Hello,

We sell floor-care products under our own brand and want to add a robot vacuum cleaner for flats and family houses. A contract manufacturer will build it, about 30,000 a year. It sits in the middle of our price range, so cost matters, but not at the price of returns.

It will clean hard floors and short-pile rugs by itself, among hair and furniture. It has to pass under furniture with 100 mm of clearance, and drive between chair legs 420 mm apart and turn on the spot there. It should weigh less than 4 kg, travel at 0.25 m/s or more, and ride up on to a rug 5 mm thick. It must sweep a track at least 350 mm wide and clean right into the corners of a room, where our customers find most fault with such machines. It must not fall down stairs or mark furniture.

It runs from a 14.4 V battery, draws 37 W while cleaning and must work for 1 hour on a charge. It has to charge on the dock we already sell, which gives 24 V and 1 A through two contacts. These touch the robot's underside 203 mm apart, 64 mm in from its rearmost point.

The owner empties the dust from above, without turning the robot over, and the bin holds at least 0.15 litres. The main brush must come out without tools, so that hair can be cut off it, and the battery with an ordinary screwdriver. The product has to pass IEC 60335-2-2.

The manufacturer has its own toolroom, plastics shop and assembly lines. It buys castings, sheet-metal work, machined and cold-formed metal, rubber goods, springs, electronics, motors and batteries from the usual suppliers.

Please send us a complete design.

Kind regards,
Product management, floor care

## Design

**A round body that still reaches corners**

The gap between chair legs and the corner of the room pull against each other. A square body reaches corners easily, but its diagonal has to turn within 420 mm, so it can be no wider than 420/√2 = 297 mm. A round body can be 350 mm wide and hardly catches as it turns. I take the round one, and the side brushes have to do the corners.

With the body in a corner, the wall lies 176 mm ahead of centre and 183 mm to the side, because a lobe beside each wheel stands out that far. A brush whose housing stays inside the rim has its hub about 100 mm from the corner, but only 84 mm from the caster's roller. Tufts long enough for the corner would sweep into the roller. So each side brush sits on an arm that slides out at 45 degrees. With the arm out, the hub is 86 mm from the corner and 93 mm from the roller, and tufts of 88 mm suit both. The arm's tip stands 13.7 mm beyond the rim. A light spring of 1.1 to 2.4 N holds it there, and 15 mm of travel lets furniture push it back inside. While it is in, the tufts can touch the caster. That stays open until tested: if it kinks them, the arm's switch must stop the brush meanwhile.

With the arms out the body turns in a circle of 377 mm. The tufts sweep 2 × (113.8 + 88) = 404 mm.

**Wheels, rugs and stairs**

Two driven wheels near the middle and a caster in front let the robot turn on the spot. The wheels are 75 mm across, which takes most of an 87 mm height but helps on rug edges. With half of 3.3 kg on one wheel, a 5 mm edge needs 16.2 N × 18.7 mm = 0.30 N m, and a grip of 18.7/32.5 = 0.58. That calls for a soft tyre with blocks, so I mould TPE over a PC-ABS hub.

A 370 motor gives 3 mN m at its rating. Four spur stages make 59.5:1, so the wheel gets about 0.13 N m after losses, at 77 rpm or 0.30 m/s. The motor bridge limits the current to 0.85 A of the 1.1 A at stall. That is about 15 mN m, or 0.9 N m at the wheel before losses, and I count on 0.5. A blocked wheel can see about 0.67 N m after losses, so the last mesh carries 670/14 = 48 N on a 5.6 mm face of module 0.7. With a Lewis factor of about 0.3 that is 41 N/mm² in the acetal pinion, against about 65 at yield. Its fatigue life, warm, must still be worked out. Acetal and PA6 gears alternate, so that unlike plastics run together. Only the motor's pinion is brass.

Rigid wheels would hang in the air as soon as the underside grounds on something. So motor, gears and wheel form one unit that swings about the motor's own axis and lets the wheel drop 26 mm. A spring presses the tyre down with about 9 N. The body puts up to 16 N on it, so on a flat floor the unit lies on its stop and the ride height does not depend on the spring. A microswitch reports a dropped wheel.

Five infrared sensors watch for edges. The front one looks down 40 mm ahead of the caster's contact point, so stopping from 0.3 m/s needs 0.09/(2 × 0.04) = 1.1 m/s². Each 10 ms of delay costs 3 mm of that. Just after reversing, the caster still points forward and leaves 20 mm, or 2.3 m/s², so the robot must set off slowly. A dark reading is subtracted from each lit one, so a broken lead reads as a drop.

**The brush must follow the floor**

A brush fixed in the body would lift off or dig in whenever the caster climbs. I put it in a head that hinges at its rear edge, floats through 8 degrees and runs on two small rollers. On a flat floor the piles reach about 1 mm into it. The 385 motor rides on the head, so the drive's centres stay fixed. A 16:40 toothed belt and a 13:32 gear pair give 6.15:1, which is 0.042 N m at 1,300 rpm. Gears alone would need more wheels to bridge the 42 mm from motor to brush, and more noise. The belt and gears lie in a closed case at the left end, with felt between the brush and that end's bush to keep hair out.

The guard latches on without tools, and the brush lifts out behind it. Each side brush is held by one screw.

**Air, dust and power**

The dust cup stands upright behind the head, under a lid in the top face, so the path from brush to cup is short and the cup lifts straight out. A soft bellows joins the floating head to it. From the filter a flat duct leads forward to a bought 20 W centrifugal blower over a grille in the underside. The narrowest opening between head and blower is the cap's outlet, 40 × 9.5 mm. The space under the filter is about 92 × 61 × 34 mm and holds 0.18 litres once its rounded corners are taken off.

The blower takes 20 W, the main brush 0.6 A × 14.4 V = 8.6 W, the side brushes 2.3 W and the logic 1.3 W. That leaves about 5 W of the 37 for the wheels. Four 18650 cells of 3 Ah hold 43 Wh, or 1.17 hours. Stacked two by two they stand 39 mm high and take half the floor area of a flat pack. They lie under a hatch with two screws. The pads for the dock are nickel-plated brass, 19.4 × 17 mm, which leaves room for a dock that is met a little askew. A charger on the main board works whatever the controller does.

**Touching furniture**

The front half of the rim is a bumper with 3 mm of travel, held out by 2 N, and its switches trip after about half of that. At full speed the robot carries 0.5 × 3.3 × 0.3² = 0.15 J, which over 3 mm means 50 N at the very least, since the 2 N take up only about 0.006 J of it. The bumper alone is therefore not gentle. Ultrasonic sensors in it slow the robot first, and at 0.05 m/s it carries 0.004 J, which the 2 N take up in about 2 mm. A thin leg that they miss is still struck at full speed, and bare PC-ABS could mark it. So a strip of grey, non-marking TPE, 9 mm high, is moulded over the bumper's widest line, with its lobes, and over the side arms' tips. It stands only 1 mm proud, because it keeps the body off both walls, and each millimetre takes 1.4 of the 3 mm by which the tufts would otherwise reach past the corner. It must leave thin legs unmarked in a test at 0.3 m/s. A leg that leans over the robot by more than about 2 degrees meets the bumper's top edge before the strip. That edge needs a soft cover too, which has to be worked out round the sensors' windows, and the model doesn't have it yet. The side arms' tips are still bare above and below their strips, where a leg that leans by more than about 5 degrees either way meets them. They need covering as well.

**Making it**

At 30,000 a year nearly every plastic piece pays for its own injection mould. Chassis, top cover, bumper and gear cases are PC-ABS, for knocks. The wheel housings, hood and duct lie inside, out of reach of knocks, and are ABS, which costs less. The top panel, lid, cup and sensor windows are PC. Large walls are about 3 mm thick and most small ones 1.8 mm; deep walls are drafted 0.6 degrees. Where the halves of a mould shut on each other at an edge, it leans 3 degrees. Wheel axles are cold-headed and charging pads stamped.

The pads, rear rollers and caster go into the chassis from below. Then it is filled from above: sensors first, then head and hood, wheel units, side arms, blower, duct and main board. All leads end on that board, and plugs differ in series or number of ways where a swap would do harm. The main brush's motor does share its plug with the switches, and its bridge limits the current if they are swapped. Leads to the wheels, arms, head and bumper hang with slack. The top cover goes on with its leads taped to it, and they are plugged in through a window that the top panel then covers.

**Check against the brief**

- Height under 100 mm: met, 87 mm.
- Turning between legs 420 mm apart: met, a 377 mm circle and 366 mm across the lobes.
- Mass under 4 kg: met on an estimate of 3.3 kg, to be weighed.
- Speed of 0.25 m/s: met at 14.4 V, 0.30 m/s. At 11.5 V, with the pack nearly flat, rated load leaves 5,600 × (11.5/14.4 − 3/20)/59.5 = 61 rpm or 0.24 m/s, so the motor needs a faster winding.
- Rug of 5 mm: the torque is there, 0.30 against 0.5 N m. Grip, and the 20 mm caster roller on a firm edge, are to be tested.
- Track of 350 mm: met, 404 mm.
- Corners: with the body against both walls, new tufts are 2 mm longer than the way to the corner. How clean they sweep it is to be tested. Wear will eat that margin, so the whole side brush is a spare part.
- Stairs: to be tested, on dark floors above all, and with the side brushes' tufts passing under two of the sensors.
- Furniture: not met yet, and to be tested. A thin leg that the ultrasonic sensors miss is struck at full speed, by the soft strip if it stands upright, but by the bumper's bare top edge if it leans over the robot, or by a side arm's bare edges if it leans more than about 5 degrees either way. The rear half of the rim is bare and has no bumper, so it needs a soft strip and slow reversing.
- 14.4 V, 37 W and 1 hour: met with a new pack, 1.17 hours, but missed once it has lost 14% of its capacity. At 80%, the usual end of life, it runs 0.93 hours. Cells of 3.5 Ah are needed, which then still give 1.09.
- Dock: met for the pads' places, 203 mm apart and 64 mm in from the rear. Please tell us the polarity and height of its contacts; here the left pad is positive.
- Bin of 0.15 litres, emptied from above: met, about 0.18 litres up to the filter.
- Brush without tools, battery with a screwdriver: met.
- IEC 60335-2-2: to be tested. A jammed brush is sensed and switched off, and a resettable fuse in each brush motor's lead backs that up.
- Cost: not costed. The number of moulds is the main risk.

One weak spot is service. The top panel is glued down over the plugs of the top cover, so a repair to the main board costs a panel. Whether a top face without screws is worth that is for you to decide; if not, the panel must be screwed on.

design.py (build123d, millimetres) builds the pieces and their assembly, and ends with product, the parts list, where each made piece names the folder of its shop programs. Its other words: bodies: what moves as one, the first standing still; joins: how the copies of a body hold; joints: a tree, each at 0 in the pose drawn; stops: copies that meet at the end of a range; couples: gears, screws, belts and cables; followers: pushed along until they touch; springs: their two ends; cables: drawn only; order: each copy with the way it comes from, and how far; show: about six seconds of the product at work; bends: pressed aside as the other moves; yearly: how many are made in a year; spec: the ratings, loads, sizes and flows of such a product; drives: what moves each axis. Part 1 of 5:

FILE: design.py
"""Robot vacuum cleaner, lying on its top: z = 0 is its top face, +z points out of its underside, +y is forward, +x its own left."""
import math
from functools import cache

from build123d import *


# ---- mouldings and fasteners
WALL = 3  # chassis and top cover
STOUT = 2.8  # deep pockets, hood, cup and duct
THIN = 1.8  # the smaller mouldings
DRAFT, TAPER, SHUT_OFF = 0.6, 1, 3  # on deep walls; on bosses and small pieces; on edges where the halves of a mould shut on each other
COVE, COVE_S = 1.4, 0.9  # inside corners of the stout walls; of the thin ones
ROOT, ROOT_S = 0.8, 0.5  # at the roots of walls, ribs and bosses; where they stand close together
BOSS, PILOT, CLEAR, SCREW = 5.8, 2.3, 3.2, 2.9  # tapping screws 2.9
BOSS_S, PILOT_S, CLEAR_S, SCREW_S = 4.4, 1.7, 2.4, 2.2  # tapping screws 2.2
LEG_D, LEG_BORE = 9.4, 6.6  # hollow screw legs
PIN, PIN_BORE, PIN_NECK = 2, 2.15, 1.8  # ISO 2338 pins, the bores that run on them, the mouth of their snap seats

# ---- body
R = 175
SOLE = 77  # underside; in use the floor lies 10 beyond it
SEAM = 33  # between chassis and top cover
RIM = [(174.4, 68, 3), (167.5, 74), (153, SOLE)]  # side, chamfer, ramp
RIM_STEP = 73.1  # a rebate between chamfer and ramp, round the rear half
FRONT_R = 168.8  # chassis behind the bumper
FRONT_FOOT = 70.2  # where its wall meets the floor, inside
STEP_Y = -4.5  # where the rim steps in for the bumper
DISH_R, DISH_Z = 62, 74  # relief round each side brush
TOWERS = [(123.2, 81.2, 9, 16), (165, -10.5, 7, 29)]  # cover screws: x, y, bore, seat
REAR_LEG = (67, -108)  # cover screws under the lid
LEG_Z = 62
GRILLE = (48.5, 29)
GRILLE_W, GRILLE_SLOT, GRILLE_PITCH, GRILLE_ROWS, GRILLE_BAR = 49, 7, 12.3, 5, 1.8
VENT_X, VENT_PITCH, VENT_W, VENT_Y, VENT_BAR_Y = 87.5, 5, 2.8, (7, 60), 13
VENT_DEPTHS = (7, 7, 1.6, 0.9)  # two slots go through, two are blind
SPEAKER_AT, SPEAKER_Z, SPEAKER_D = (-124, -65.2), 73.5, 20
CLOTH = (17, 23.5)

# ---- battery
HATCH = [(-41, 109.5, 8), (-54, 78.5, 40), (-78.3, 62, 8), (-78.3, -6.8, 15), (-28.2, -6.8, 1.5), (14.4, 84.5, 9)]
HATCH_Z, HATCH_T = 73.2, 2.4
HATCH_SCREWS = [(-36.2, 99), (-72, 13.5)]
HATCH_NOTCH, HATCH_GATE = (-78.3, 50), (-78, 30)
RATING_PLATE = (-65.5, -26.5, 4.5, 62, 3)  # its seat in the hatch
HATCH_EDGE, HATCH_TABS, HATCH_TAB = Pos(*HATCH[4][:2]) * Rot(0, 0, 65), (18, 82), (10, 2.5, 1.5)  # its straight edge; width, reach, thickness of the tabs there
BAY = Pos(-30.5, 49.5) * Rot(0, 0, 65)
BAY_Z, BAY_PLUG = 34, 36.6
PACK_L, PACK_W, PACK_SHIFT = 72, 38.6, -5.6  # four 18650 cells, two by two
BATTERY_PAD, BATTERY_PAD_Y = (60, 6, 2), 9  # one on each side of the pack's leads
PACK_OUTLET = -10  # the leads leave the pack here and are 80 long, so that it is plugged in outside its bay
BAY_PLAN = [(x, s * y, r) for s in (-1, 1) for x, y, r in [(-41.9, 19.6, 1.5), (30.7, 19.6, 1.5), (30.7, 11, 4.5), (42, 11, 1.5)][::-s]]

# ---- caster, rollers, charging pads, cliff sensors
CASTER_Y, SOCKET_R, SOCKET_Z, FORK_R = 131.5, 23.5, 62, 22.2
CASTER_TURN, TRAIL, CASTER_D, CASTER_W = -40, 10.5, 20, 15
STEM_D, STEM_BOSS_Z = 4, 48
REAR_ROLLER, REAR_ROLLER_D, REAR_ROLLER_W, REAR_PIN = (73, -134.5, 74.5), 14, 10, 22
PAD_AT, PAD_W, PAD_L, PAD_T, PAD_Z = (101.5, -111), 19.4, 17, 0.5, 76
PAD_FRAME, PAD_BAY_Z = (24.4, 22), 74.5
PAD_BAY = [(89, -98.5, 2), (89, -165), (160, -165), (160, -98.5)]
PAD_SKIRT, PAD_TAB, PAD_TAB_W, PAD_NOTCH = 2, 12, 4.8, 2
PAD_DETENT, PAD_DETENT_AT, PAD_LEAD_IN = 1.4, 3.4, 0.9  # IEC 61210 tab 4.8 x 0.5
CLIFFS = [(0, 161.5, 0), (138.4, 82.2, 121), (-138.4, 82.2, 59), (148.6, -60, 72.4), (-148.6, -60, 107.6)]  # x, y, heading
CLIFF_SIZES = [(36, 9, 1.5), (25, 8.4, 4.2), (25, 8.4, 4.2), (27, 9, 4.5), (27, 9, 4.5)]
CLIFF_Z, CLIFF_BOARD_Z, CLIFF_SCREW, CLIFF_PEG = 70, 63, 16, -9
CLIFF_WINDOW, CLIFF_BOARD = (19, 5.4), (-11.5, 19.5, 7.4)
CLIFF_SHADE = (1.3, 2.7, 2.15)  # a wall of the chassis between emitter and receiver: from, to, half width

# ---- drive wheels
WHEEL_R, WHEEL_W, TREAD, BLOCKS, WHEEL_RIM = 37.5, 16.5, 2, 22, 31
AXLE_Y, AXLE_Z, CASE_X = 20.5, 74.5, 133.5
WHEEL_STAGES = [(0.5, 12, 32), (0.5, 13, 35), (0.6, 13, 35), (0.7, 13, 40)]  # module, pinion, wheel
WHEEL_AXES = [sum(m * (a + b) / 2 for m, a, b in WHEEL_STAGES[:k]) for k in range(5)]
WHEEL_PLANES = [(2.6, 5.2, 8.6), (5.6, 8.4, 13.2), (9, 12.8, 19.1)]  # each cluster: its back, its wheel's face, its pinion's end
OUTPUT_Z = (13.3, 18.9)
GEAR_HUB, GEAR_WEB = 5, 1.6
PINION_RECESS = (5.1, 1.6)  # in the third gear's end, for the cover's boss that holds its pin
SHIFT, BACKLASH = 0.3, 0.12  # profile shift; backlash in modules
SWING_L, SWING_ANGLE, SWING = WHEEL_AXES[-1], 50, 32
PIVOT_Y = AXLE_Y + SWING_L * math.cos(math.radians(SWING_ANGLE))
PIVOT_Z = AXLE_Z - SWING_L * math.sin(math.radians(SWING_ANGLE))
CASE_R, SLEEVE_R, SLEEVE_L, CASE_H, LID_H, DOME_H = 18, 14.2, 26, 15, 16.7, 21.2
CASE_SCREW, TRUNNION, NOSE_Z, BUSH_Z, BUSH_L = (27, 12.3), 7, -6, (-6, 5), 3
TAIL_ANGLE, TAIL_L = 68, 29
LEVER_ANGLE, LEVER_L, LEVER_W, LEVER_WEB = 90 + SWING_ANGLE - SWING / 2, 22, 6, 3.5
AXLE_D, AXLE_KNURL_D, AXLE_HEX, AXLE_TIP, AXLE_HEAD = 3.96, 3.8, 7, -15, 16  # the knurl passes through the bushes
BUSH_SEAT, MOTOR_SEAT = 7.92, 2  # for an 8 mm bush; under a motor screw's head
WELL = [(113.4, -35), (135, -35), (135, -23.2), (155.6, -23.2), (155.6, 43), (150.6, 43), (150.6, 60), (113.4, 60)]
WELL_WALL, FENDER_Y, FENDER_Z = 2.5, 72, 15
FENDER_LEGS = [(110.3, 79.6), (146, -31.8)]
WHEEL_SPRING_X, WHEEL_SPRING_D, WHEEL_SPRING_WIRE, SPRING_POST_Y = 147, 7.5, 0.9, -21
SPRING_BUTTRESS, HOOK_ROOM = (2.5, 4.2, 1.8), (9.7, 11.1)  # under the spring's peg: half width, reach behind and ahead; the hook lies between these heights
SHELF = (92, 38, 62)  # carries the harness over the encoder
DROP_SWITCH = (133.4, 43)
MOTOR_370 = dict(d=24.4, long=30.8, boss=6.4, shaft=2, out=7.5, screws=17, thread=2.5, tail=8.5)
MOTOR_320 = dict(d=24.4, long=18.5, boss=6, shaft=2, out=7, screws=17, thread=2, tail=0)
MOTOR_385 = dict(d=27.7, long=37.8, boss=10, shaft=2.3, out=16.5, screws=16, thread=2.5, tail=0, flat=(2, 4.9))
TAB_PITCH, ENCODER_D, ENCODER_HOLE, MAGNET_D = 17, 24, 4, 12
REAR_BOSS, INSULATOR, INSULATOR_HOLE = (6, 1.5), (22, 7, 0.3), 2.5  # the encoder board stands on the motor's rear boss, with a film under its clipped leads

# ---- side arms, measured from the brush's axis along the arm
ARM_ANGLE, ARM_OUT, ARM_ASIDE, ARM_TRAVEL = 45, 168.5, 7.5, 15
HUB_X = ARM_OUT * math.cos(math.radians(ARM_ANGLE)) - ARM_ASIDE * math.sin(math.radians(ARM_ANGLE))
HUB_Y = ARM_OUT * math.sin(math.radians(ARM_ANGLE)) + ARM_ASIDE * math.cos(math.radians(ARM_ANGLE))
ARM_R, ARM_BACK, ARM_DECK, ARM_RIM, ARM_FACE, ARM_PLAY = 19, -47, 49, 71, 73, 0.5
ARM_FLANGE, ARM_SCREW = (-38, -8, 22.5), (-21, 14.6)
TOWER_R, TOWER_BACK, TOWER_TIP, TOWER_TOP, TOWER_SCREW = 14.8, -44, 16.5, 1, -36
SIDE_STAGE = (0.5, 13, 49)  # three like stages
SIDE_AXIS = -SIDE_STAGE[0] * (SIDE_STAGE[1] + SIDE_STAGE[2]) / 2
SIDE_GEAR_Z, SIDE_FACE, SIDE_LONG, SHAFT_POCKET = (53.2, 56.5, 60.2), 3, 6.8, 1.4
SIDE_FLOOR, SIDE_JOURNAL, SIDE_HEX, HUB_SEAT, HUB_SCREW_Z, FELT_D = 63.5, 7, 5.5, 73.5, 75.5, 13
ARM_SPRING_D, ARM_SPRING_L, ARM_PRELOAD = 6, 27, 12
ARM_STOP_Z = ARM_DECK - 0.4  # the arm is pushed in over its outer stop, against its spring, and drops behind it
WAY_MOUTH = (47.6, 168.1)  # where the arm's way leaves the chassis: bearing, and distance at the stop
ARM_SWITCH = (-28.8, -40.6, 52.1)  # across and along the arm, seat; the flange wipes its lever
HUB_R, HUB_Z, HUB_TOP, TUFTS, TUFT_R = 10.8, 66.5, 78, 3, 88
BRUSH_TURN = {1: 55, -1: 40}
SLEEVE = [(7, 73.6, 6, 5.6), (13, 76.2, 5.4, 4.4), (21, 78.6, 4.8, 4), (27, 80.4, 5, 4.4), (31, 81.4, 6.6, 5.6), (35, 82.2, 6.4, 5.2)]  # radius, height, width, depth
TUFT_ROOT, TUFT_TIP = (29, 81.1), (TUFT_R, 91)

# ---- brush head
POCKET = [(-110, -90, 3), (110, -90, 3), (110, -2.3, 3), (79, -2.3), (79, -11), (-79, -11), (-79, -2.3), (-110, -2.3, 3)]
POCKET_RAMP = 2.5  # along its front edge
HINGE_Y, HINGE_Z, HINGE_D, FLOAT = -83, 60, 6, 8
SHOULDER_D, SHOULDER_X = 8, 109.5  # on the trunnions, 0.35 from the pocket's walls
HEAD_W, HEAD_Z, HEAD_SOLE, HEAD_BACK, FLANGE_Y = 107, 75, 83, -87.3, -79.3
SOLE_LINE = [(-12.5, HEAD_Z), (-12.7, 80), (-16, HEAD_SOLE, 2), (-58.5, HEAD_SOLE, 6), (-77.8, 78.3, 1.5), (-79, HEAD_Z)]
BRUSH_Y, BRUSH_Z, BRUSH_R, CHAMBER_R, CHAMBER_X = -37.5, 69, 17.5, 19, (-88, 73)
SLOT = [(-88, -30, 1), (-74, -30), (-74, -25), (69, -25), (69, -50), (-88, -50)]
GUARD_X, LUG_X, LUG_Y = 83.3, 75, -29.6
HEAD_ROLLER, HEAD_ROLLER_D, HEAD_ROLLER_W, HEAD_ROLLER_BAY, HEAD_PIN = (91, -20.5, 80), 10.5, 11, 19, 26
HOLDER = (-88, 73, -49.6, -76)
HOLDER_SCREWS, HOLDER_SCREW_Y, HOLDER_SEAT, HOLDER_GATE = (-70.2, -7.6, 55), -65.5, 78, -62
STRIP_Y, STRIP_W, STRIP_Z = (-52.2, -57.6), 4.6, 82.4
LATCHES, LATCH_W, HOOKS, HOOK_W = (-53.6, 37.4), 15, (-50, 45), 10
BARB_Z, LUG_GAP = HEAD_Z - 3.2, 1.5  # the barbs ride up as their loops bend; the guard swings past the roller's lug
HINGE_TABS = 80
CORE_D, CORE_BORE, CORE_X, PILE_X, PILE_TWIST, PILE_CROSSES = 18, 14, (-78, 70), (-73, 68), 1.55, -45
BRUSH_HEX, JOURNAL_D, BUSH_W, BUSH_X = 8, 5, 12, (-95, -88.5)
PLATE_X, DRIVE_END = (81, 83), 104.6
BRUSH_STAGE, BELT_TEETH, BELT_W, BELT_C, DRIVE_ANGLE = (0.7, 13, 32), (16, 40), 6, 25.87, 42  # GT2 belt of 55 teeth
BRUSH_MESH = BRUSH_STAGE[0] * (BRUSH_STAGE[1] + BRUSH_STAGE[2]) / 2
IDLER, BRUSH_MOTOR = [(BRUSH_Y - s * math.cos(math.radians(DRIVE_ANGLE)), BRUSH_Z - s * math.sin(math.radians(DRIVE_ANGLE))) for s in (BRUSH_MESH, BRUSH_MESH + BELT_C)]
GEAR_X, BELT_X, GEAR_JOURNAL, DRIVE_PIN = (86.3, 90.9), 96, 11.75, 3  # the nylon journal has room to swell in its bush
GEAR_PIN_X, GEAR_PIN_L = 87.6, 18  # the pin steadies the brush gear, and its tip takes the gear's thrust
GEAR_BUSH, GEAR_BUSH_X, SEAL = (15, 12, 3), 83, (14.2, 11.1, 1)  # the brush gear's sintered bush, and the felt ring that keeps hair out of it
BELT_EDGES, FLANGE_DS = (BELT_X - BELT_W / 2 - 0.4, BELT_X + BELT_W / 2 + 0.4), (12.5, 27)
DRIVE_SCREWS, DRIVE_SEAT = [(-73.5, 67), (-29, 50.5)], 92
SPOUT_W, SPOUT_Z, SPOUT_Y = 24, (51, 63), -85
HEAD_STOPS, STOP_NOSE = (-68, 20), (-12.6, 50.1)
HOOD_Z, HUMP, HUMP_Z, HOOD_LEAD, HOOD_PORT = 41.2, (34, -28), 22.2, (38.5, -58), (7.5, 12, 2)  # the motor's plug passes through the port
HOOD_EARS = [(-82, -96.8), (82, -96.8), (-62, -4.4), (4, -4.4)]
COLLAR, LIP_BENT = 7, 0.4  # from the spout out to the window that holds the bellows; how far the cup bends its lip
WINDOW_W, WINDOW_Z = SPOUT_W + COLLAR, SPOUT_Z[1] + COLLAR

# ---- dust cup, duct, blower
CUP_HOLE = [(-49, -93, 16), (-49, -157.6, 1.5), (-31, -160.5, 30), (31, -160.5, 30), (49, -157.6, 1.5), (49, -93, 16)]
CUP_PLAY, CUP_Z, CUP_CREASE, CUP_HEEL, CUP_REST = 0.7, 30, -143, 73.5, 71
CUP_RIBS, CUP_LATCH_Y, CUP_SWITCH = (-112, -150), -121, (55.5, -138, 58.3)
CAP_WELL, CAP_WELLS_Y, LATCH_BAR = (40, 20, 7), (-113.5, -139.5), 9.5  # finger wells; how far the latches' torsion bars reach
GUIDE_SLOT, GUIDE_MOUTH, CUP_LEAD_IN = 2.6, 5.6, 5  # the cup's ribs are pointed and their guides flared over this length
CAP_Z, FILTER_T, FILTER_RIM, FILTER_H, CAP_LATCH_L = 4, 1.5, 2.2, 10, 12  # the filter's foam rim is squeezed from 2.2 to 1.5
DUCT_W, DUCT_Y, DUCT_Z, DECK_Z, MOUTH = 25, -91, 15, 30, (21, 16, 27)
CHAMBER_W, CHAMBER_CORNER, BLOWER_NECK, MOUNT_D, BLOWER_Z, BLOWER_LEAD = 66, 26, 30, 34, (32, 37, 57, 66), (73, 13)
FLAP, GASKET, GASKET_T = (52, 21, 2), ((50, 17, 2), (42, 9.6, 2)), 3.2
DECK_EARS, DECK_LEG = [(62, -18.5), (-32, -70)], (22, 70)

# ---- top cover, lid, bumper
TOP_R, PANEL_R, PANEL_T, PANEL_PEG = 170, 168.5, 3, (120, -50)
PEG_HOLE, PEG_SLOT, TOP_SPRUE = 4.1, 6.5, (0, -40)  # for the top panel's two pegs; where the top cover is gated
PLATE_Z = PANEL_T + WALL
LID_W, LID_HINGE, LID_PIN, LID_OPEN, TRAY_R, TRAY_Z, SHAFT_W = 78, (-87.4, PANEL_T), 3.6, 95, 166.6, 9, 57.8
LID_TAIL_X, LID_TAIL_L, LID_TAIL_T = (61.5, 76.5), 12, 3  # two tails stop the open lid on the tray's floor
ROCKER_AT, CATCH_AT, CATCH_Z = (-67.5, -130), (67, -132), (PANEL_T, PANEL_T + 3.2)
KEY_Y, KEYS, KEY_BOARD, KEY_BOARD_Z, KEY_POST = 22, [(-20, 12), (0, 18), (20, 12)], (76, 26), 8.5, 34
PLUG_WINDOW = (-42, 42, 50, 96, 6)  # under the top panel: the leads of the top cover and the bumper are plugged in through it
EYE_AT, EYE_D, EYE_T = (0, 141), 14, 1.6
# windows in the rim: length, height and corner at their mouth; its radius, their throat's; their flare, which lets a slide out along x or y
SIDE_WINDOW, DOCK_WINDOW, SONAR_WINDOW = ((64, 18, 5), 174.5, 164, 25), ((30, 17, 8.5), 174.5, 168, 40), ((32, 18, 9), 175, 171.3, 35)
SIDE_WINDOW_AT, DOCK_EYE_AT, SONARS_AT, WINDOW_AT_Z = -21, -52, (32.8, 63), 18  # bearings from +x; height
SONAR_D, SONAR_L, SONAR_PITCH, SONAR_FACE, WINDOW_SEAT = 10, 7, 13.6, 173.4, 169.3
RANGE_SENSOR, RECEIVER = (21, 9, 7), (7, 7, 4)
BUMPER_R, BUMPER_WALL, BUMPER_Z, BUMPER_WIDEST, BUMPER_EDGE, BUMPER_TRAVEL, BUMPER_END, BAND_R = 174.2, 2.2, PLATE_Z + 0.3, 65, 73, 3, -0.5, 164.5
BUMPER_CREASE, BUMPER_FLOAT = 0.4, 1.2  # a step in line with the seam; side play once it has left its rest
BUMPER_GUIDE, BUMPER_TAIL = (33.5, 162.5, 58), 100  # two ribs run from the flange's tail to feet that slide low in the chassis
BUMPER_GAP, BUMPER_SHOES = (47, 52), (11, 19)  # beside a side arm: bearing and width; bearings of the shoes that carry its side lengths
SKIRT_BEVEL = 15  # each cut edge of the skirt is a low ridge that slants across its wall, for the mould to shut on
LOBE = (159.8, 18, 22)
SOFT_STRIP = (1, 0.7, 9)  # on the bumper's widest line and the side arms' tips: how far it stands proud, in the middle and at its edges; its height
KEEPER_AT, KEEPER_POST, KEEPER_Z, KEEPER_TAB = (41, 140), 14.5, 14.6, 12.6
BUMPER_SPRING_D, BUMPER_SPRING_L, BUMPER_PRELOAD, BUMPER_SPRING_Z, KEEPER_TONGUE = 5, 20, 5, KEEPER_Z - 3.1, 10
# Each length of the skirt presses switches directly, low down where it is struck: they trip at 4 degrees, after half of its travel
BUMPER_SWITCH, BUMPER_SWITCH_TURNS, BUMPER_LEVER, BUMPER_LUG = (161.9, 7.8, 55.8), (62, 0), 18, 3.5  # out, along, seat; turned about z for the front and the flank
FLANK_RAMP, FLANK_RAMP_ANGLE = (171.4, 20.1), 31  # inside the skirt, at the tip of the flank's lever: a side length presses it whether it is pushed in or back

# ---- boards and switches
BOARD = [(-58, 55, 2), (58, 55, 2), (58, 112, 2), (42, 128, 2), (-42, 128, 2), (-58, 112, 2)]
BOARD_Z, BOARD_T, SMALL_BOARD_T = 26, 1.6, 1.2
BOARD_SCREWS = [(-15, 122), (15, 122), (-42, 60), (42, 60)]
PIN_SEAT, PEG_D = 1.985, 2.08  # a 2 mm pin in plastic; a plastic peg in a microswitch; both are captive once their covers are on
SWITCH_T, SWITCH_PEGS, SWITCH_PINS, SWITCH_HINGE, SWITCH_PRESSED, SWITCH_RANGE = 5.8, 6.5, 5.08, (-5.4, 5.3), 8, 10.5
SIDES = (1, -1)
SIDE_NAME = {1: "left", -1: "right"}
JST = {  # wire-to-board series; ends is a header's length beyond its outer pins, and aside how far its middle lies beside them
    "ZH": dict(pitch=1.5, ends=3, deep=3.5, aside=0.45, high=4.5, mated=5.6), "PH": dict(pitch=2, ends=3.9, deep=4.5, aside=0.55, high=6, mated=8),
    "EH": dict(pitch=2.5, ends=5, deep=3.8, aside=0.3, high=6, mated=8.1), "XH": dict(pitch=2.5, ends=4.9, deep=5.75, aside=0.525, high=7, mated=9.8),
}
VH = dict(pitch=3.96, ends=3.9, deep=8.5, high=9.4, mated=16.5)
PLUGS = {
    "Two-way": ("PH", 2), "Three-way": ("PH", 3), "Four-way": ("PH", 4), "Six-way": ("PH", 6), "Charge": ("EH", 2), "Side brush": ("XH", 2),
    "Speaker": ("ZH", 2), "Sensor": ("ZH", 3), "Sonar": ("ZH", 4), "Key": ("ZH", 5),
}
PAIRED_SOCKETS = {  # plug, x, y, turn
    "side cliff": ("Three-way", 52.5, 68.5, 0), "wheel": ("Six-way", 40.5, 68.5, 0), "drop switch": ("Two-way", 29.5, 68.5, 0), "range": ("Sensor", 21.5, 68.5, 0),
    "rear cliff": ("Three-way", 12.5, 68.5, 0), "flank switch": ("Two-way", 51.7, 60, 0), "dock": ("Sensor", 34.3, 60, 0), "brush": ("Side brush", 52.7, 84, 90),
    "arm switch": ("Two-way", 44, 106, 0), "bumper switch": ("Two-way", 38.5, 119, 0), "side sonars": ("Sonar", 10.3, 90, 0), "front sonars": ("Sonar", 21.6, 90, 0),
}
SOCKETS = {
    **{f"{SIDE_NAME[s]} {name}": (plug, s * x, y, turn) for name, (plug, x, y, turn) in PAIRED_SOCKETS.items() for s in SIDES},
    "cup switch": ("Two-way", 26.3, 60, 0), "blower": ("Four-way", 17.3, 60, 0), "main brush": ("Two-way", 8.3, 60, 0), "charge": ("Charge", 0, 60, 0), "main switch": ("Two-way", -8.3, 60, 0),
    "keys": ("Key", -17.3, 60, 0), "speaker": ("Speaker", -26.3, 60, 0), "front cliff": ("Three-way", 5.2, 122, 0), "top eye": ("Sensor", 0, 90, 0),
}
TOP_LEADS = ("sonars", "range", "dock", "keys", "main switch", "top eye")
MAIN_BOARD, BATTERY_SOCKET = Pos(0, 0, BOARD_Z) * Rot(0, 180, 0), BAY * Pos(BAY_PLUG, 0, BOARD_Z) * Rot(0, 0, 90)
BATTERY_PINS = [tuple((MAIN_BOARD.inverse() * BATTERY_SOCKET * Pos(k * VH["pitch"], 0)).position)[:2] for k in (-1, 0, 1)]  # on the board
CLIFF_PADS, ENCODER_PADS, KEY_PADS, PAD_PITCH = -5.6, 9, 9, 1.8  # where the leads are soldered to the small boards


# ======== features ========
AXIAL = Plane.YZ.location  # z along the product's x


def polar(r, angle, about=(0, 0)):
    return about[0] + r * math.cos(math.radians(angle)), about[1] + r * math.sin(math.radians(angle))


def turns(corners):
    """Each corner with its radius, the directions into and out of it, and the angle between them."""
    spots = [Vector(c[0], c[1]) for c in corners]
    for k, spot in enumerate(spots):
        into, out = (spot - spots[k - 1]).normalized(), (spots[(k + 1) % len(spots)] - spot).normalized()
        yield spot, corners[k][2] if len(corners[k]) > 2 else 0, into, out, math.atan2(into.cross(out).Z, into.dot(out))


def grown(corners, by):
    """The outline moved outward."""
    hand, moved = math.copysign(1, sum(t[4] for t in turns(corners))), []
    for spot, r, into, out, turn in turns(corners):
        spot += Vector(into.Y + out.Y, -into.X - out.X) * (hand * by / (1 + math.cos(turn)))
        moved.append((spot.X, spot.Y, r and max(r + by * math.copysign(1, turn * hand), 0.2)))
    return moved


def outline(corners, z=0.0):
    """A closed line through corners (x, y) or (x, y, radius)."""
    bends, edges = [], []
    for spot, r, into, out, turn in turns(corners):
        spot, reach = spot + Vector(0, 0, z), r * math.tan(abs(turn) / 2)
        bends.append((spot - into * reach, spot + (out - into).normalized() * r * (1 / math.cos(turn / 2) - 1) if r else None, spot + out * reach))
    for k, (start, middle, end) in enumerate(bends):
        if middle is not None:
            edges.append(Edge.make_three_point_arc(start, middle, end))
        if (bends[(k + 1) % len(bends)][0] - end).length > 1e-5:
            edges.append(Edge.make_line(end, bends[(k + 1) % len(bends)][0]))
    return Wire(edges)


def rect(x0, x1, y0, y1, r=0):
    return [(x0, y0, r), (x1, y0, r), (x1, y1, r), (x0, y1, r)]


def oblong(at, wide, long, r=0):
    return rect(at[0] - wide / 2, at[0] + wide / 2, at[1] - long / 2, at[1] + long / 2, r)


def hexagon(flats):
    return [polar(flats / math.sqrt(3), 60 * k) for k in range(6)]


def wrapped(circles):
    """The outline of a band laid anticlockwise round circles (x, y, r)."""
    leaves = [math.atan2(b[1] - a[1], b[0] - a[0]) - math.acos((a[2] - b[2]) / math.dist(a[:2], b[:2])) for a, b in zip(circles, circles[1:] + circles[:1])]
    corners = []
    for k, (x, y, r) in enumerate(circles):
        arc = (leaves[k] - leaves[k - 1]) % math.tau
        corners += [(*polar(r / math.cos(arc / 4), math.degrees(leaves[k - 1] + arc * f), (x, y)), r) for f in (0.25, 0.75)]
    return corners


def prism(corners, z0, z1, draft=0.0, grow=0.0):
    """An extrusion from z0 to z1 that narrows by its draft."""
    first = outline(grown(corners, grow), z0)
    if not draft:
        return Solid.extrude(Face(first), Vector(0, 0, z1 - z0))
    return Solid.make_loft([first, outline(grown(corners, grow - abs(z1 - z0) * math.tan(math.radians(draft))), z1)], ruled=True)


def block(x0, x1, y0, y1, z0, z1, draft=0.0, r=0):
    return prism(rect(x0, x1, y0, y1, r), z0, z1, draft)


def rib(x0, x1, y0, y1, top, root=SOLE + 1):
    """A rib of these sizes at its top, which thickens toward its root."""
    return block(x0, x1, y0, y1, top, root, -DRAFT)


def across(corners, x0, x1, draft=0.0, grow=0.0):
    """An extrusion along x of corners (y, z)."""
    return Plane.YZ.location * prism(corners, x0, x1, draft, grow)


def along(corners, y0, y1, draft=0.0, grow=0.0):
    """An extrusion along y of corners (x, z)."""
    return Plane.XZ.location * prism(corners, -y0, -y1, draft, grow)


def post(at, d, z0, z1, draft=0.0):
    """A round boss or hole of diameter d at z0, which narrows by its draft."""
    plane, long = Plane((at[0], at[1], z0), x_dir=(1, 0, 0), z_dir=(0, 0, z1 - z0)), abs(z1 - z0)
    return Solid.make_cone(d / 2, d / 2 - long * math.tan(math.radians(draft)), long, plane) if draft else Solid.make_cylinder(d / 2, long, plane)


def rod(at, d, x0, x1, draft=0.0):
    """The same along x, at (y, z)."""
    return Plane.YZ.location * post(at, d, x0, x1, draft)


def turned(corners, at=(0, 0)):
    """A revolve about z of corners (r, z)."""
    return Pos(at[0], at[1]) * Solid.revolve(Face(Plane.XZ.location * outline(corners)), 360, Axis.Z)


def pilot(at, z0, z1, d=PILOT):
    """A cored hole for a screw, a pin or a bush, with its lead-in at z0."""
    return turned([(0, z0), (d / 2 + 0.3, z0), (d / 2, z0 + math.copysign(0.4, z1 - z0)), (d / 2, z1), (0, z1)], at)


def hex_socket(flats, z0, z1, draft=0.0):
    """A hexagonal hole with its lead-in at z0."""
    throat = z0 + math.copysign(0.5, z1 - z0)
    return prism(hexagon(flats), throat, z0, -35) + prism(hexagon(flats), throat, z1, draft)


def leg(at, z0):
    """A hollow leg that takes a screw down to a low boss: its outside, and its bore."""
    return post(at, LEG_D, z0, LEG_Z, DRAFT), turned([(0, z0 - 1), (LEG_BORE / 2 + 0.1, z0 - 1), (LEG_BORE / 2 - 0.45, LEG_Z - 2), (CLEAR / 2, LEG_Z - 2), (CLEAR / 2, LEG_Z + 1), (0, LEG_Z + 1)], at)


def pin_seat(at, long):
    """A groove along x that a pin snaps into from +z."""
    x, y, z = at
    neck = [(y - PIN_NECK / 2, z), (y + PIN_NECK / 2, z), (y + PIN_NECK / 2, z + 0.8), (y + 1.3, z + 1.4), (y + 1.4, z + 6), (y - 1.4, z + 6), (y - 1.3, z + 1.4), (y - PIN_NECK / 2, z + 0.8)]
    return rod((y, z), PIN, x - long / 2 - 0.1, x + long / 2 + 0.1) + across(neck, x - long / 2 - 0.1, x + long / 2 + 0.1)


def teeth(module, count, shift, z0, z1):
    """A spur gear, 20 degrees, with a tooth on +x."""
    pitch, pressure = module * count / 2, math.radians(20)
    base, tip, root = pitch * math.cos(pressure), pitch + module * (0.95 + shift), pitch - module * (1.25 - shift)
    involute = lambda a: math.tan(a) - a
    half = lambda r: math.degrees((math.pi / 2 + 2 * shift * math.tan(pressure) - BACKLASH / 2) / count + involute(pressure) - involute(math.acos(min(base / r, 1))))
    foot = base if base > root + 0.05 else root
    flank, edges = [foot, foot + 0.4 * (tip - foot), tip], []
    for k in range(count):
        spot = lambda r, way, tooth=k: Vector(*polar(r, 360 * tooth / count + way * half(r)), z0)
        edges += [Edge.make_three_point_arc(*[spot(r, -1) for r in flank]), Edge.make_line(spot(tip, -1), spot(tip, 1)), Edge.make_three_point_arc(*[spot(r, 1) for r in flank[::-1]])]
        gap = [spot(foot, 1), *([spot(root, 1), spot(root, -1, k + 1)] if foot > root else []), spot(foot, -1, k + 1)]
        edges += [Edge.make_line(a, b) for a, b in zip(gap, gap[1:])]
    return Solid.extrude(Face(Wire(edges)), Vector(0, 0, z1 - z0))


def in_mesh(turn, driver, driven, bearing=0):
    """How far a gear is turned to mesh with its driver, from which it lies at this bearing."""
    return bearing + 180 + 180 / driven - (turn - bearing) * driver / driven


def join(*features):
    add([s for f in features for s in f.solids()])


def cut(*features):
    add([s for f in features for s in f.solids()], mode=Mode.SUBTRACT)


def keep(feature):
    add(feature, mode=Mode.INTERSECT)


def sharp_corners(shape, *places):
    """The sharp inside corners of a shape that lie in or on these solids, ready to be blended."""
    boxes, seen, found = [(place, place.bounding_box(0.01, False)) for place in places], {}, []
    for face in shape.faces():
        for edge in face.edges():
            other = seen.setdefault(edge, face)
            if other is not face:
                at = edge @ 0.5
                near = [place for place, box in boxes if all(a - 0.01 < v < b + 0.01 for a, v, b in zip(box.min, at, box.max))]
                if near and face.normal_at(at).cross(other.normal_at(at)).dot(edge % 0.5) < -0.6 and any(place.distance_to(at) < 0.01 for place in near):
                    found.append(edge)
    return found


def coved(hollow, radius, end=0):
    """A hollow whose floor, its first or its last face along z, is blended into its walls."""
    return hollow.fillet(radius, hollow.faces().sort_by(Axis.Z)[end].edges())


def rooted(feature, face, under, radius):
    """A feature that stands on a level face, blended into a slab that reaches from that face to under."""
    box = feature.bounding_box()
    plan = rect(box.min.X - 2 * radius, box.max.X + 2 * radius, box.min.Y - 2 * radius, box.max.Y + 2 * radius)
    step = feature + prism(plan, face, under)
    return step.fillet(radius, sharp_corners(step, prism(plan, face, under)))


def both(*features):
    """Each feature, and its mirror image on the other side."""
    return [g for f in features for g in (f, f.mirror(Plane.YZ))]


def arm_place(side=1):
    return Pos(side * HUB_X, HUB_Y) * Rot(0, 0, 90 - side * (90 - ARM_ANGLE))


def swing_place(side=1):
    """On the motor's face: z outward, x along the gear train."""
    back, down = polar(1, SWING_ANGLE)
    return Plane((side * CASE_X, PIVOT_Y, PIVOT_Z), x_dir=(0, -back, down), z_dir=(side, 0, 0)).location


def cliff_place(cliff):
    return Pos(cliff[0], cliff[1]) * Rot(0, 0, cliff[2])


def rim_place(bearing):
    """On the body's axis at the height of the windows: z points out through the rim, x along it."""
    return Plane((0, 0, WINDOW_AT_Z), x_dir=(*polar(1, bearing + 90), 0), z_dir=(*polar(1, bearing), 0)).location


def bearings(*left):
    return [b for a in left for b in (a, 180 - a)]


# ======== chassis ========
def recess(corners, floor, inset, slope=DRAFT):
    """A hollow in the underside with this outline at its floor, moved into the wall by inset."""
    return prism(corners, floor - inset, SOLE + 1, -slope, inset * math.tan(math.radians(45 - slope / 2)))


def round_recess(at, d, floor, inset, slope=DRAFT):
    return post(at, d + 2 * inset * math.tan(math.radians(45 - slope / 2)), floor - inset, SOLE + 1, -slope)


@cache
def chassis_hull(inset, top):
    """The chassis's outside with its shallow reliefs, moved inward by inset; a whole wall further in it is the hollow, whose corners are round."""
    lean = (R - RIM[0][0]) / (RIM[0][1] - SEAM)
    section = grown([(0, top - inset), (R + lean * (SEAM - top + inset), top - inset), *RIM, (0, SOLE)], -inset)
    wall = lambda z: FRONT_R - inset + (SOLE + 2 - z) * math.tan(math.radians(DRAFT))
    front = [(wall(SOLE + 2), SOLE + 2)]
    if inset == WALL:
        section[2] = (*section[2][:2], WALL)
        front = [(wall(FRONT_FOOT), FRONT_FOOT, COVE), (RIM[2][0] - 8, SOLE + 2)]
    with BuildPart() as hull:
        join(turned([(0, top), *section[1:-1], (0, SOLE - inset)]))
        cut(block(-2 * R, 2 * R, STEP_Y - inset - 0.7, 2 * R, SOLE + 1, -1, 0.8) - turned([(0, -2), (wall(-2), -2), *front, (0, SOLE + 2)]))
        cut(*both(round_recess((HUB_X, HUB_Y), 2 * DISH_R, DISH_Z, inset, 64), recess(PAD_BAY, PAD_BAY_Z, inset, 45)))
        cut(recess(grown(HATCH, 0.3), HATCH_Z, inset), recess(oblong(SPEAKER_AT, *CLOTH, 1), SPEAKER_Z, inset, 40))
    return hull.part


def chassis_pockets(share):
    """The deep pockets of the underside, moved through this share of their wall; at no share they are the hollows, whose floors are blended."""
    rx, ry, rz = REAR_ROLLER
    blended = lambda pocket, radius: pocket if share else coved(pocket, radius)
    return {
        "battery": [BAY * blended(recess(BAY_PLAN, BAY_Z, STOUT * share), COVE)],
        "caster": [blended(round_recess((0, CASTER_Y), 2 * SOCKET_R, SOCKET_Z, STOUT * share), COVE)],
        "head": [recess(grown(POCKET, -0.15), HINGE_Z + 2, 2 * share)],
        "board": [round_recess(at, 4, SEAM + 1, 1.5 * share) for at in BOARD_SCREWS[:2]],
        "rollers": both(blended(recess(oblong((rx, ry), REAR_ROLLER_W + 1.6, REAR_ROLLER_D + 2, 1), rz - REAR_ROLLER_D / 2 - 1, THIN * share), COVE_S)),
        **{name: both(round_recess((x, y), bore - 1.2, seat, THIN * share)) for name, (x, y, bore, seat) in zip(("front towers", "side towers"), TOWERS)},
        "cliffs": [cliff_place(c) * recess(oblong((0, 0), *size), CLIFF_Z, 1.5 * share) for c, size in zip(CLIFFS, CLIFF_SIZES)],
    }


ARM_WAY = [(40, -ARM_R - ARM_PLAY), (40, ARM_R + ARM_PLAY), (ARM_BACK - ARM_TRAVEL, ARM_R + ARM_PLAY, ARM_R + ARM_PLAY), (ARM_BACK - ARM_TRAVEL, -ARM_R - ARM_PLAY, ARM_R + ARM_PLAY)]
ARM_SEAT, ARM_SPRING_Z, ARM_RAIL = ARM_BACK - ARM_SPRING_L, ARM_DECK + 1, ARM_DECK + 2.15


def arm_way():
    return prism(grown(ARM_WAY, 0.25), SEAM - 5, SOLE + 1, DRAFT)


def arm_entry():
    """Over the arm's outer stop, the way is as wide as its flanges."""
    return block(ARM_FLANGE[1] - 1, 40, -ARM_FLANGE[2] - 0.4, ARM_FLANGE[2] + 0.4, ARM_STOP_Z, SEAM - 1, -SHUT_OFF)


def mouth_flats():
    """Across the mouth of each way the wall has a leaning flat, for the mould to shut on."""
    bearing, out = WAY_MOUTH
    return both(Rot(0, 0, bearing) * Pos(out, 0, ARM_STOP_Z) * Rot(0, -SHUT_OFF, 0) * block(0, 60, -40, 40, -3, SEAM))


# The switches that lie flat in the chassis, on its left: a frame in which the lever faces +x, the place in it, and the way along y that the lever points
FLAT_SWITCHES = [*[(Rot(0, 0, turn), BUMPER_SWITCH, 1) for turn in BUMPER_SWITCH_TURNS], (arm_place() * Rot(0, 0, -90), ARM_SWITCH, -1)]


def switch_stand(x, y, seat):
    """Two pegs on posts, each tied to the wall that the lever faces."""
    pegs = [(x, y + s * SWITCH_PEGS / 2) for s in SIDES]
    return [f for at in pegs for f in (post(at, 3.8, seat, SOLE + 1, -DRAFT), post(at, PEG_D, seat + 1, seat - 4), rib(x, x + 7.5, at[1] - 0.7, at[1] + 0.7, seat + 0.8))]


def bumper_notches():
    """In the wall behind the bumper: for its switches, and for the feet of its guide ribs."""
    (x, y, seat), (guide, _, foot) = BUMPER_SWITCH, BUMPER_GUIDE
    notches = [Rot(0, 0, turn) * block(x + 2.4, FRONT_R + 3, y - 7.2, y + 17, seat + 0.3, SEAM - 1, -SHUT_OFF) for turn in BUMPER_SWITCH_TURNS]
    return both(*notches, block(guide - 1.2 - BUMPER_FLOAT, guide + 1.2 + BUMPER_FLOAT, FRONT_R - 9, FRONT_R + 1, foot + 0.2, SEAM - 1, -SHUT_OFF))


def well_wall():
    """Round a wheel's well, with two cheeks that run on ahead of it under the wheel housing."""
    inner, outer, ahead = WELL[0][0], WELL[5][0], FENDER_Y + 0.5
    plan = [(x, y, max(r, 2)) for x, y, r in grown([(x, y, COVE) for x, y in WELL], WELL_WALL)]
    (right, front, _), (left, _, _) = plan[6:]
    return prism([*plan[:6], (right, ahead), (outer, ahead), (outer, front), (inner, front, 2), (inner, ahead + THIN), (left, ahead + THIN)], SOLE + 1, PIVOT_Z, DRAFT)


def chassis_walls():
    """The side arms' channels and the blower's chamber."""
    blower = oblong(GRILLE, CHAMBER_W, CHAMBER_W, CHAMBER_CORNER)
    return [*both(arm_place() * prism(ARM_WAY, SEAM, SOLE + 1, -DRAFT, 2.6)), prism(blower, DECK_Z, SOLE + 1, -DRAFT, 2.6) - prism(blower, DECK_Z - 1, SOLE + 2, DRAFT, 0.5)]


def rim_rib(bearing):
    return Rot(0, 0, bearing) * rib(R - 14, R, -0.7, 0.7, SEAM + 9)


def free_ribs():
    """Screw bosses and stiffeners that have room for a full blend at their roots, each from its top down into the floor."""
    bosses = [*both(*[post(at, BOSS, LEG_Z, SOLE + 1, -DRAFT) for at in (*FENDER_LEGS, REAR_LEG)]), *[post(at, BOSS, LEG_Z, SOLE + 1, -DRAFT) for at in (DECK_LEG, *HATCH_SCREWS)]]
    bosses += [*[post(at, BOSS, HINGE_Z, SOLE + 1, -DRAFT) for at in HOOD_EARS[:2]], post((0, CASTER_Y), STEM_D + 4.4, STEM_BOSS_Z, SOCKET_Z - 1, -DRAFT)]
    paired = [rib(23, 60, 134.1, 135.9, 36), rib(116, R, -84.9, -83.1, 36), rib(SHAFT_W + 1.2, SHAFT_W + 3.4, -R, DUCT_Y - 3, SEAM), rim_rib(-11), rim_rib(-56)]
    return [*bosses, *both(*paired), rib(-6.4, -4.8, -4, 25, 40)]


def crowded_ribs():
    """Those that stand close to a wall or a step."""
    return [*both(rib(42, 62, 94.1, 95.9, 36), rib(76, R, -122.9, -121.1, 36), rim_rib(-38)), *[post(at, BOSS, HINGE_Z, SOLE + 1, -DRAFT) for at in HOOD_EARS[2:]]]


def chassis_seats():
    """The small seats, guides, stands and webs inside."""
    gx, gy = GRILLE
    sx, sy, sz = CUP_SWITCH
    seat = [rib(ARM_SEAT - 2, ARM_SEAT, -5, 5, ARM_SPRING_Z - 6.5), rib(ARM_SEAT - 1, ARM_BACK - ARM_TRAVEL - 1, -0.8, 0.8, ARM_SPRING_Z + 3.2)]
    seat += [rib(ARM_SEAT - 1, ARM_SEAT + 6, s * 3.4, s * 4.6, ARM_SPRING_Z - 6) for s in SIDES]
    cradle = [rib(gx - 20, gx + 20, gy + s * GRILLE_PITCH / 2 - 0.8, gy + s * GRILLE_PITCH / 2 + 0.8, BLOWER_Z[3] - 3) for s in SIDES] + [rib(gx - 0.6, gx + 0.6, gy - 21, gy + 21, BLOWER_Z[3] - 3)]
    cradle = cradle[0].fuse(*cradle[1:]) - post(GRILLE, MOUNT_D, BLOWER_Z[3] + 2, BLOWER_Z[3] - 4, -1)
    baffles = [rib(gx - 24, gx + 24, gy + s * 1.5 * GRILLE_PITCH - 0.8, gy + s * 1.5 * GRILLE_PITCH + 0.8, 69) for s in SIDES]
    rests = [rib(CUP_HOLE[4][0] + 1, 55, y - 1, y + 1, CUP_REST) for y in CUP_RIBS]
    flare = [(CUP_RIBS[1] + s * wide / 2, z) for s in SIDES for wide, z in ((GUIDE_SLOT - 0.4, SEAM + CUP_LEAD_IN), (GUIDE_MOUTH, SEAM - 0.1))[::s]]
    guides = [rib(CUP_HOLE[4][0] + 1.2, SHAFT_W + 2, CUP_RIBS[1] + s * GUIDE_SLOT / 2, CUP_RIBS[1] + s * (GUIDE_MOUTH / 2 + 0.7), SEAM) - across(flare, 0, R) for s in SIDES]  # keep the cup against its two seals
    stands = [frame * feature for frame, at, _ in FLAT_SWITCHES for feature in switch_stand(*at)]
    saddle = rib(85, 104, 2.9, 4.1, PLATE_Z + 0.5) + rib(103, WELL[0][0] - 1, 2.9, 4.1, SEAM) - block(86.8, 102, 0, 7, PLATE_Z + 6.8, 0, -TAPER)  # holds the rear harness under the top cover
    return [
        *[cliff_place(c) * post((CLIFF_SCREW, 0), BOSS_S + 0.4, CLIFF_BOARD_Z, SOLE + 1, -DRAFT) for c in CLIFFS],
        *both(*[arm_place() * s for s in seat], *rests, *guides, saddle, *stands), cradle, *baffles, rib(-84.4, -82.6, 3, 74, 40), rib(-8, 16, 54.2, 55.8, 40), rib(-0.8, 0.8, 94, 108, 40),
        *[post(at, BOSS, BOARD_Z, SEAM, -DRAFT) for at in BOARD_SCREWS[:3]],
        post(SPEAKER_AT, SPEAKER_D + 3.8, SPEAKER_Z - WALL - 3, SOLE, -DRAFT),
        prism(oblong((sx, sy), SWITCH_T + 2.6, 15.4), sz - 3, SOLE + 1, -DRAFT) - prism(oblong((sx, sy), SWITCH_T, 11.4), sz - 4, SOLE + 2, DRAFT),  # cup switch's socket
        *both(rib(REAR_ROLLER[0] - REAR_PIN / 2 - 1.6, REAR_ROLLER[0] + REAR_PIN / 2 + 1.6, REAR_ROLLER[1] - 2.6, REAR_ROLLER[1] + 2.6, REAR_ROLLER[2] - 2.6)),
    ]


@cache
def chassis_shell():
    """The shell with all that stands in it, from the stoutest walls to the finest; each lot is blended into what is there already."""
    pockets, wells = chassis_pockets(1), both(well_wall())
    on_floor = [pockets["head"][0] & block(-R, R, -R, R, SOLE - WALL - 1.5, SOLE), *[well & block(-145, 145, -R, R, DISH_Z - 5, SOLE) for well in wells]]
    walls = pockets["caster"] + chassis_walls()
    lots = [(pockets["battery"] + pockets["front towers"], None, COVE), (walls + pockets["head"] + wells, walls + on_floor, ROOT), (pockets["rollers"] + free_ribs(), None, ROOT), (crowded_ribs(), None, ROOT_S)]
    within = lambda features: [f & chassis_hull(WALL / 2, 0) for f in features]
    with BuildPart() as shell:
        join(chassis_hull(0, SEAM))
        cut(chassis_hull(WALL, 0))
        for features, roots, radius in lots:
            join(*within(features))
            fillet(sharp_corners(shell.part, *(roots or features)), radius)
        cut(*both(arm_place() * (prism(ARM_WAY, ARM_RAIL, SEAM - 1, -DRAFT, 4) & block(-R, ARM_FLANGE[1], -R, R, ARM_RAIL, SEAM - 1, -DRAFT))))  # leaves the rails that the arms' flanges slide on
        join(*within(pockets["board"] + pockets["side towers"] + pockets["cliffs"] + chassis_seats()))
    return shell.part


def bellows_window(sill, z):
    return block(0.4 - WINDOW_W, WINDOW_W - 0.4, POCKET[0][1] - 4, POCKET[0][1] + 2, sill, z, -SHUT_OFF)


def head_seats():
    """In the walls of the head's pocket: the window for the bellows, and the saddles of the head's trunnions."""
    return [bellows_window(WINDOW_Z, HINGE_Z - 1), *both(rod((HINGE_Y, HINGE_Z), HINGE_D + 0.25, HEAD_W + 2, HEAD_W + 7))]

def under_tabs():
    """The room under the two tabs at the rear of the head's pocket."""
    return both(block(HINGE_TABS - 4, HINGE_TABS + 4, POCKET[0][1] - 3, POCKET[0][1] + 1.8, SOLE - 1.4, HINGE_Z - 1, -SHUT_OFF))


def hatch_slots(reach, draft=0.0):
    """Under the lips that the hatch's tabs slide beneath."""
    wide, long, thick = HATCH_TAB
    return [HATCH_EDGE * block(x - wide / 2 - 0.3, x + wide / 2 + 0.3, -long - 0.4, reach, HATCH_Z + thick + 0.1, HATCH_Z - 5, draft) for x in HATCH_TABS]


def pad_frame():
    return prism(oblong(PAD_AT, *PAD_FRAME, 4), PAD_BAY_Z - 1, PAD_Z - PAD_T, 8)


def cliff_shade():
    """A bar across the window, and a wall from it through the lens to the board."""
    x0, x1, half = CLIFF_SHADE
    return block(x0, x1, -CLIFF_WINDOW[1] / 2 - 0.5, CLIFF_WINDOW[1] / 2 + 0.5, CLIFF_Z - 1.5, CLIFF_Z) + block(x0, x1, -half, half, CLIFF_Z - 1.5, CLIFF_BOARD_Z + 0.2, DRAFT)


def make_chassis():
    gx, gy = GRILLE
    sx, sy, sz = CUP_SWITCH
    inner, outer = WELL[0][0], WELL[5][0]
    with BuildPart() as chassis:
        join(chassis_shell())
        join(*both(pad_frame(), *[Rot(0, 0, bearing) * rib(FRONT_R - 2.1, FRONT_R - 0.1, -5, 5, FLANGE_Z + 0.2, SEAM + 1) for bearing in BUMPER_SHOES]))
        cut(*[pocket for lot in chassis_pockets(0).values() for pocket in lot], *hatch_slots(0.8))
        # wheel wells, with the saddles that the wheel arms swing in
        cut(*both(prism([(x, y, COVE if y < PIVOT_Y else 0) for x, y in WELL], SOLE + 1, PIVOT_Z - 1, -DRAFT)))
        cut(*both(along(rect(inner + 0.01, outer - 0.01, PIVOT_Z - 1, 54), PIVOT_Y, PIVOT_Y + 8) & block(inner + 0.01, outer - 0.01, 0, FENDER_Y, 54, PIVOT_Z - 1, -DRAFT)))
        cut(*both(*swing_saddles()))
        # the side arms' ways, and the room for their springs
        cut(*both(arm_place() * arm_way(), arm_place() * rod((0, ARM_SPRING_Z), ARM_SPRING_D + 0.8, ARM_SEAT + 7, ARM_BACK)))
        cut(*both(arm_place() * arm_entry()), *bumper_notches(), *mouth_flats())
        cut(turned([(RIM[1][0], RIM_STEP), (R, RIM_STEP), (R, SOLE), (RIM[1][0] - 0.3, SOLE)]) & block(-2 * R, 2 * R, -2 * R, STEP_Y + 0.3, 0, 2 * SOLE))
        # head pocket: open but for two ledges that end the head's float
        ledges = [block(x - 5, x + 5, POCKET[4][1] - 3.6, POCKET[4][1] + 1, HINGE_Z - 2, HINGE_Z + 4) for x in HEAD_STOPS]
        cut(prism(POCKET, HINGE_Z - 1, HINGE_Z + 3, 0, -0.15).cut(*ledges))
        cut(*head_seats(), across([(POCKET[4][1] - 1, SOLE - POCKET_RAMP - 1), (POCKET[4][1] + POCKET_RAMP + 1, SOLE + 1), (POCKET[4][1] - 1, SOLE + 1)], POCKET[5][0] - 1, POCKET[4][0] + 1))
        join(*both(block(HINGE_TABS - 4, HINGE_TABS + 4, POCKET[0][1] - 1, POCKET[0][1] + 1.8, SOLE - 1.4, SOLE)))
        cut(*[room & block(-R, R, POCKET[0][1] - 0.05, 0, SOLE - 1.4, HINGE_Z - 1, -DRAFT) for room in under_tabs()])
        cut(prism(CUP_HOLE, SOLE + 1, CUP_REST - 2, -DRAFT))
        # vents
        rows = [gy + (k - (GRILLE_ROWS - 1) / 2) * GRILLE_PITCH for k in range(GRILLE_ROWS)]
        cut(*[prism(oblong((gx, y), GRILLE_W, GRILLE_SLOT, GRILLE_SLOT / 2), SOLE + 0.2, SOLE - WALL - 0.01, 15) - block(gx - GRILLE_BAR / 2, gx + GRILLE_BAR / 2, y - 5, y + 5, 70, 80) for y in rows])
        cut(*both(*[prism(rect(VENT_X + k * VENT_PITCH - VENT_W / 2, VENT_X + k * VENT_PITCH + VENT_W / 2, *VENT_Y, VENT_W / 2), SOLE + 1, SOLE - deep) for k, deep in enumerate(VENT_DEPTHS)]))
        join(*both(block(VENT_X - VENT_PITCH / 2, VENT_X + 1.5 * VENT_PITCH, VENT_BAR_Y - 0.9, VENT_BAR_Y + 0.9, SOLE - WALL, SOLE - 1.2)))
        # charging pads: a groove for the skirt, a slot for the tab
        island = oblong(PAD_AT, PAD_W - 2 * PAD_T, PAD_L - 2 * PAD_T)
        bevel = PAD_Z - 2 * PAD_T  # clears the pad's bends
        cut(*both(prism(island, PAD_Z - PAD_SKIRT - 0.2, SOLE, 0, 1.1) - prism(island, 70, bevel) - prism(island, bevel, PAD_Z, 35)))
        cut(*both(block(PAD_AT[0] - PAD_TAB_W / 2 - 0.2, PAD_AT[0] + PAD_TAB_W / 2 + 0.2, island[2][1], island[2][1] + 1.1, 70, SOLE)))
        cut(*both(pin_seat(REAR_ROLLER, REAR_PIN)))
        # seats and holes
        cut(post(SPEAKER_AT, SPEAKER_D + 0.1, SPEAKER_Z - WALL, 60), *[post(polar(4.5, 60 * k, SPEAKER_AT), 2.5, 70, SOLE) for k in range(6)])
        cut(prism(oblong((sx, sy), SWITCH_T, 12.74), sz + 1.5, sz - 4), block(sx, sx + 8, sy - 8, sy + 8, sz - 3, SEAM - 1, -DRAFT), *[block(sx + 2, sx + 8, sy + y - 0.8, sy + y + 0.8, sz + 5.5, sz - 4, -DRAFT) for y in (-SWITCH_PINS, 0)])
        cut(*[cliff_place(c) * prism(oblong((0, 0), *CLIFF_WINDOW, CLIFF_WINDOW[1] / 2), CLIFF_Z - 2, CLIFF_Z + 1) for c in CLIFFS])
        join(*[cliff_place(c) * cliff_shade() for c in CLIFFS])
        cut(post((0, CASTER_Y), STEM_D + 0.15, STEM_BOSS_Z - 1, SOCKET_Z + 1), BAY * prism(oblong((BAY_PLUG, 0), 10, 14, 1), BAY_Z - 3, BAY_Z + 1))
        cut(*both(*[post((x, y), CLEAR, seat - 3, seat + 1) for x, y, _, seat in TOWERS]), *both(*[pilot(at, LEG_Z, LEG_Z + 9) for at in (*FENDER_LEGS, REAR_LEG)]), pilot(DECK_LEG, LEG_Z, LEG_Z + 9))
        cut(*[pilot(at, HINGE_Z, HINGE_Z + 10) for at in HOOD_EARS], *[pilot(at, HATCH_Z, LEG_Z + 1.5) for at in HATCH_SCREWS], *[pilot(at, BOARD_Z, BOARD_Z + 5.8, PILOT_S) for at in BOARD_SCREWS[:3]])
        cut(*[cliff_place(c) * pilot((CLIFF_SCREW, 0), CLIFF_BOARD_Z, CLIFF_BOARD_Z + 5.9, PILOT_S) for c in CLIFFS])
    return chassis.part


def make_battery_hatch():
    wide, long, thick = HATCH_TAB
    with BuildPart() as hatch:
        join(prism(HATCH, HATCH_Z, SOLE, 1))
        keep(block(HATCH_GATE[0], R, -R, R, HATCH_Z, SOLE, 1))  # leaves room in the gap for the gate's scar
        cut(prism(HATCH, HATCH_Z - 1, SOLE - HATCH_T, 1, -2))
        join(*[post(at, 9.6, SOLE - 1, HATCH_Z, 1) for at in HATCH_SCREWS])
        join(*[HATCH_EDGE * block(x - wide / 2, x + wide / 2, -long, 1.5, HATCH_Z, HATCH_Z + thick) for x in HATCH_TABS])
        cut(*[post(at, 6.8, SOLE, HATCH_Z + 1.3, 1) + post(at, CLEAR, HATCH_Z - 1, SOLE) for at in HATCH_SCREWS])
        cut(prism(oblong(HATCH_NOTCH, 1.6, 9), SOLE - 1.2, SOLE + 1))  # for a fingernail
        cut(prism(rect(*RATING_PLATE), SOLE - 0.3, SOLE + 1))
    return hatch.part


def make_battery_pad():
    with BuildPart() as pad:
        with BuildSketch():
            RectangleRounded(*BATTERY_PAD)
        extrude(amount=3)
    return pad.part


def make_battery():
    with BuildPart() as pack:
        with BuildSketch(Plane.YZ.offset(-PACK_L / 2)):
            RectangleRounded(PACK_W, PACK_W, 9.6)
        extrude(amount=PACK_L)
        fillet(pack.faces().filter_by(Axis.X).edges(), 1.5)
        top, end = PACK_W / 2, 2 - PACK_L / 2
        join(block(PACK_OUTLET - 5, PACK_OUTLET, -5.5, 5.5, top - 1, top + 1.9))
        join(along([(end, top - 1), (end + 2, top - 1), (end + 2, top + 0.8), (end + 17, top + 0.8), (end + 17, top + 1.3), (end, top + 1.3)], -5, 5))  # pull tab
    return pack.part


# ======== caster and rollers ========
FORK_Z, FORK_TOP = SOCKET_Z + 2, 79.5


def fork_dome(inset):
    section = grown([(0, FORK_Z - 2 * inset), (FORK_R, FORK_Z - 2 * inset), (FORK_R - 0.3, 74.5, 5), (11, FORK_TOP, 12), (0, FORK_TOP)], -inset)
    return turned([(0, FORK_Z - inset), *section[1:-1], (0, FORK_TOP - inset)])


def fork_slot(inset):
    return prism(rect(-CASTER_W / 2 - 0.6, CASTER_W / 2 + 0.6, -3.4, 30, 3), FORK_Z + THIN - inset, 90, -1, inset)


def make_caster_fork():
    with BuildPart() as fork:
        join(fork_dome(0))
        cut(fork_dome(THIN))
        join(fork_slot(THIN) & fork_dome(0.5), rib(-12.6, 12.6, TRAIL - 2.6, TRAIL + 2.6, SOLE - 5, 85) & fork_dome(0.5))
        join(post((0, 0), STEM_D + 4, FORK_Z + 1, SOCKET_Z))
        join(*both(prism(oblong((10, TRAIL), 5.4, 7, 1.5), SOLE - 1.5, FORK_TOP + 0.1, 5)))
        cut(fork_slot(0), pin_seat((0, TRAIL, SOLE), REAR_PIN), post((0, 0), STEM_D - 0.05, SOCKET_Z - 1, SOLE))
    return fork.part


STEM_GROOVE, STEM_HEAD = (STEM_BOSS_Z - 0.8, STEM_BOSS_Z - 0.15, 3.2), (FORK_Z + THIN, FORK_Z + THIN + 1.3, 6.2)


def make_caster_stem():
    with BuildPart() as stem:
        join(post((0, 0), STEM_D, STEM_GROOVE[0] - 1.5, STEM_HEAD[0]), post((0, 0), STEM_HEAD[2], *STEM_HEAD[:2]))
        chamfer(stem.edges().sort_by(Axis.Z)[0], 0.3)
        cut(post((0, 0), 2 * STEM_D, *STEM_GROOVE[:2]) - post((0, 0), STEM_GROOVE[2], *STEM_GROOVE[:2]))  # DIN 6799 3.2
    return stem.part


def roller(d, wide, hubs, crown):
    """A roller on a 2 mm pin, cored from both sides."""
    with BuildPart() as wheel:
        join(turned([(0, -wide / 2), (d / 2 - crown, -wide / 2, 1), (d / 2, 0, min(wide, wide * wide / (16 * crown))), (d / 2 - crown, wide / 2, 1), (0, wide / 2)]))
        pockets = [post((0, 0), d - 4.4, s * wide / 2, s * 0.8, DRAFT) for s in SIDES]
        cut(*pockets)
        join(*[post((0, 0), 5, 0, s * hubs / 2, DRAFT) for s in SIDES])
        fillet(sharp_corners(wheel.part, *pockets), COVE_S)
        Hole(PIN_BORE / 2)
    return wheel.part


def make_caster_roller():
    return roller(CASTER_D, CASTER_W, CASTER_W + 0.8, 0.8)


def make_rear_roller():
    return roller(REAR_ROLLER_D, REAR_ROLLER_W, REAR_ROLLER_W + 1, 0.3)
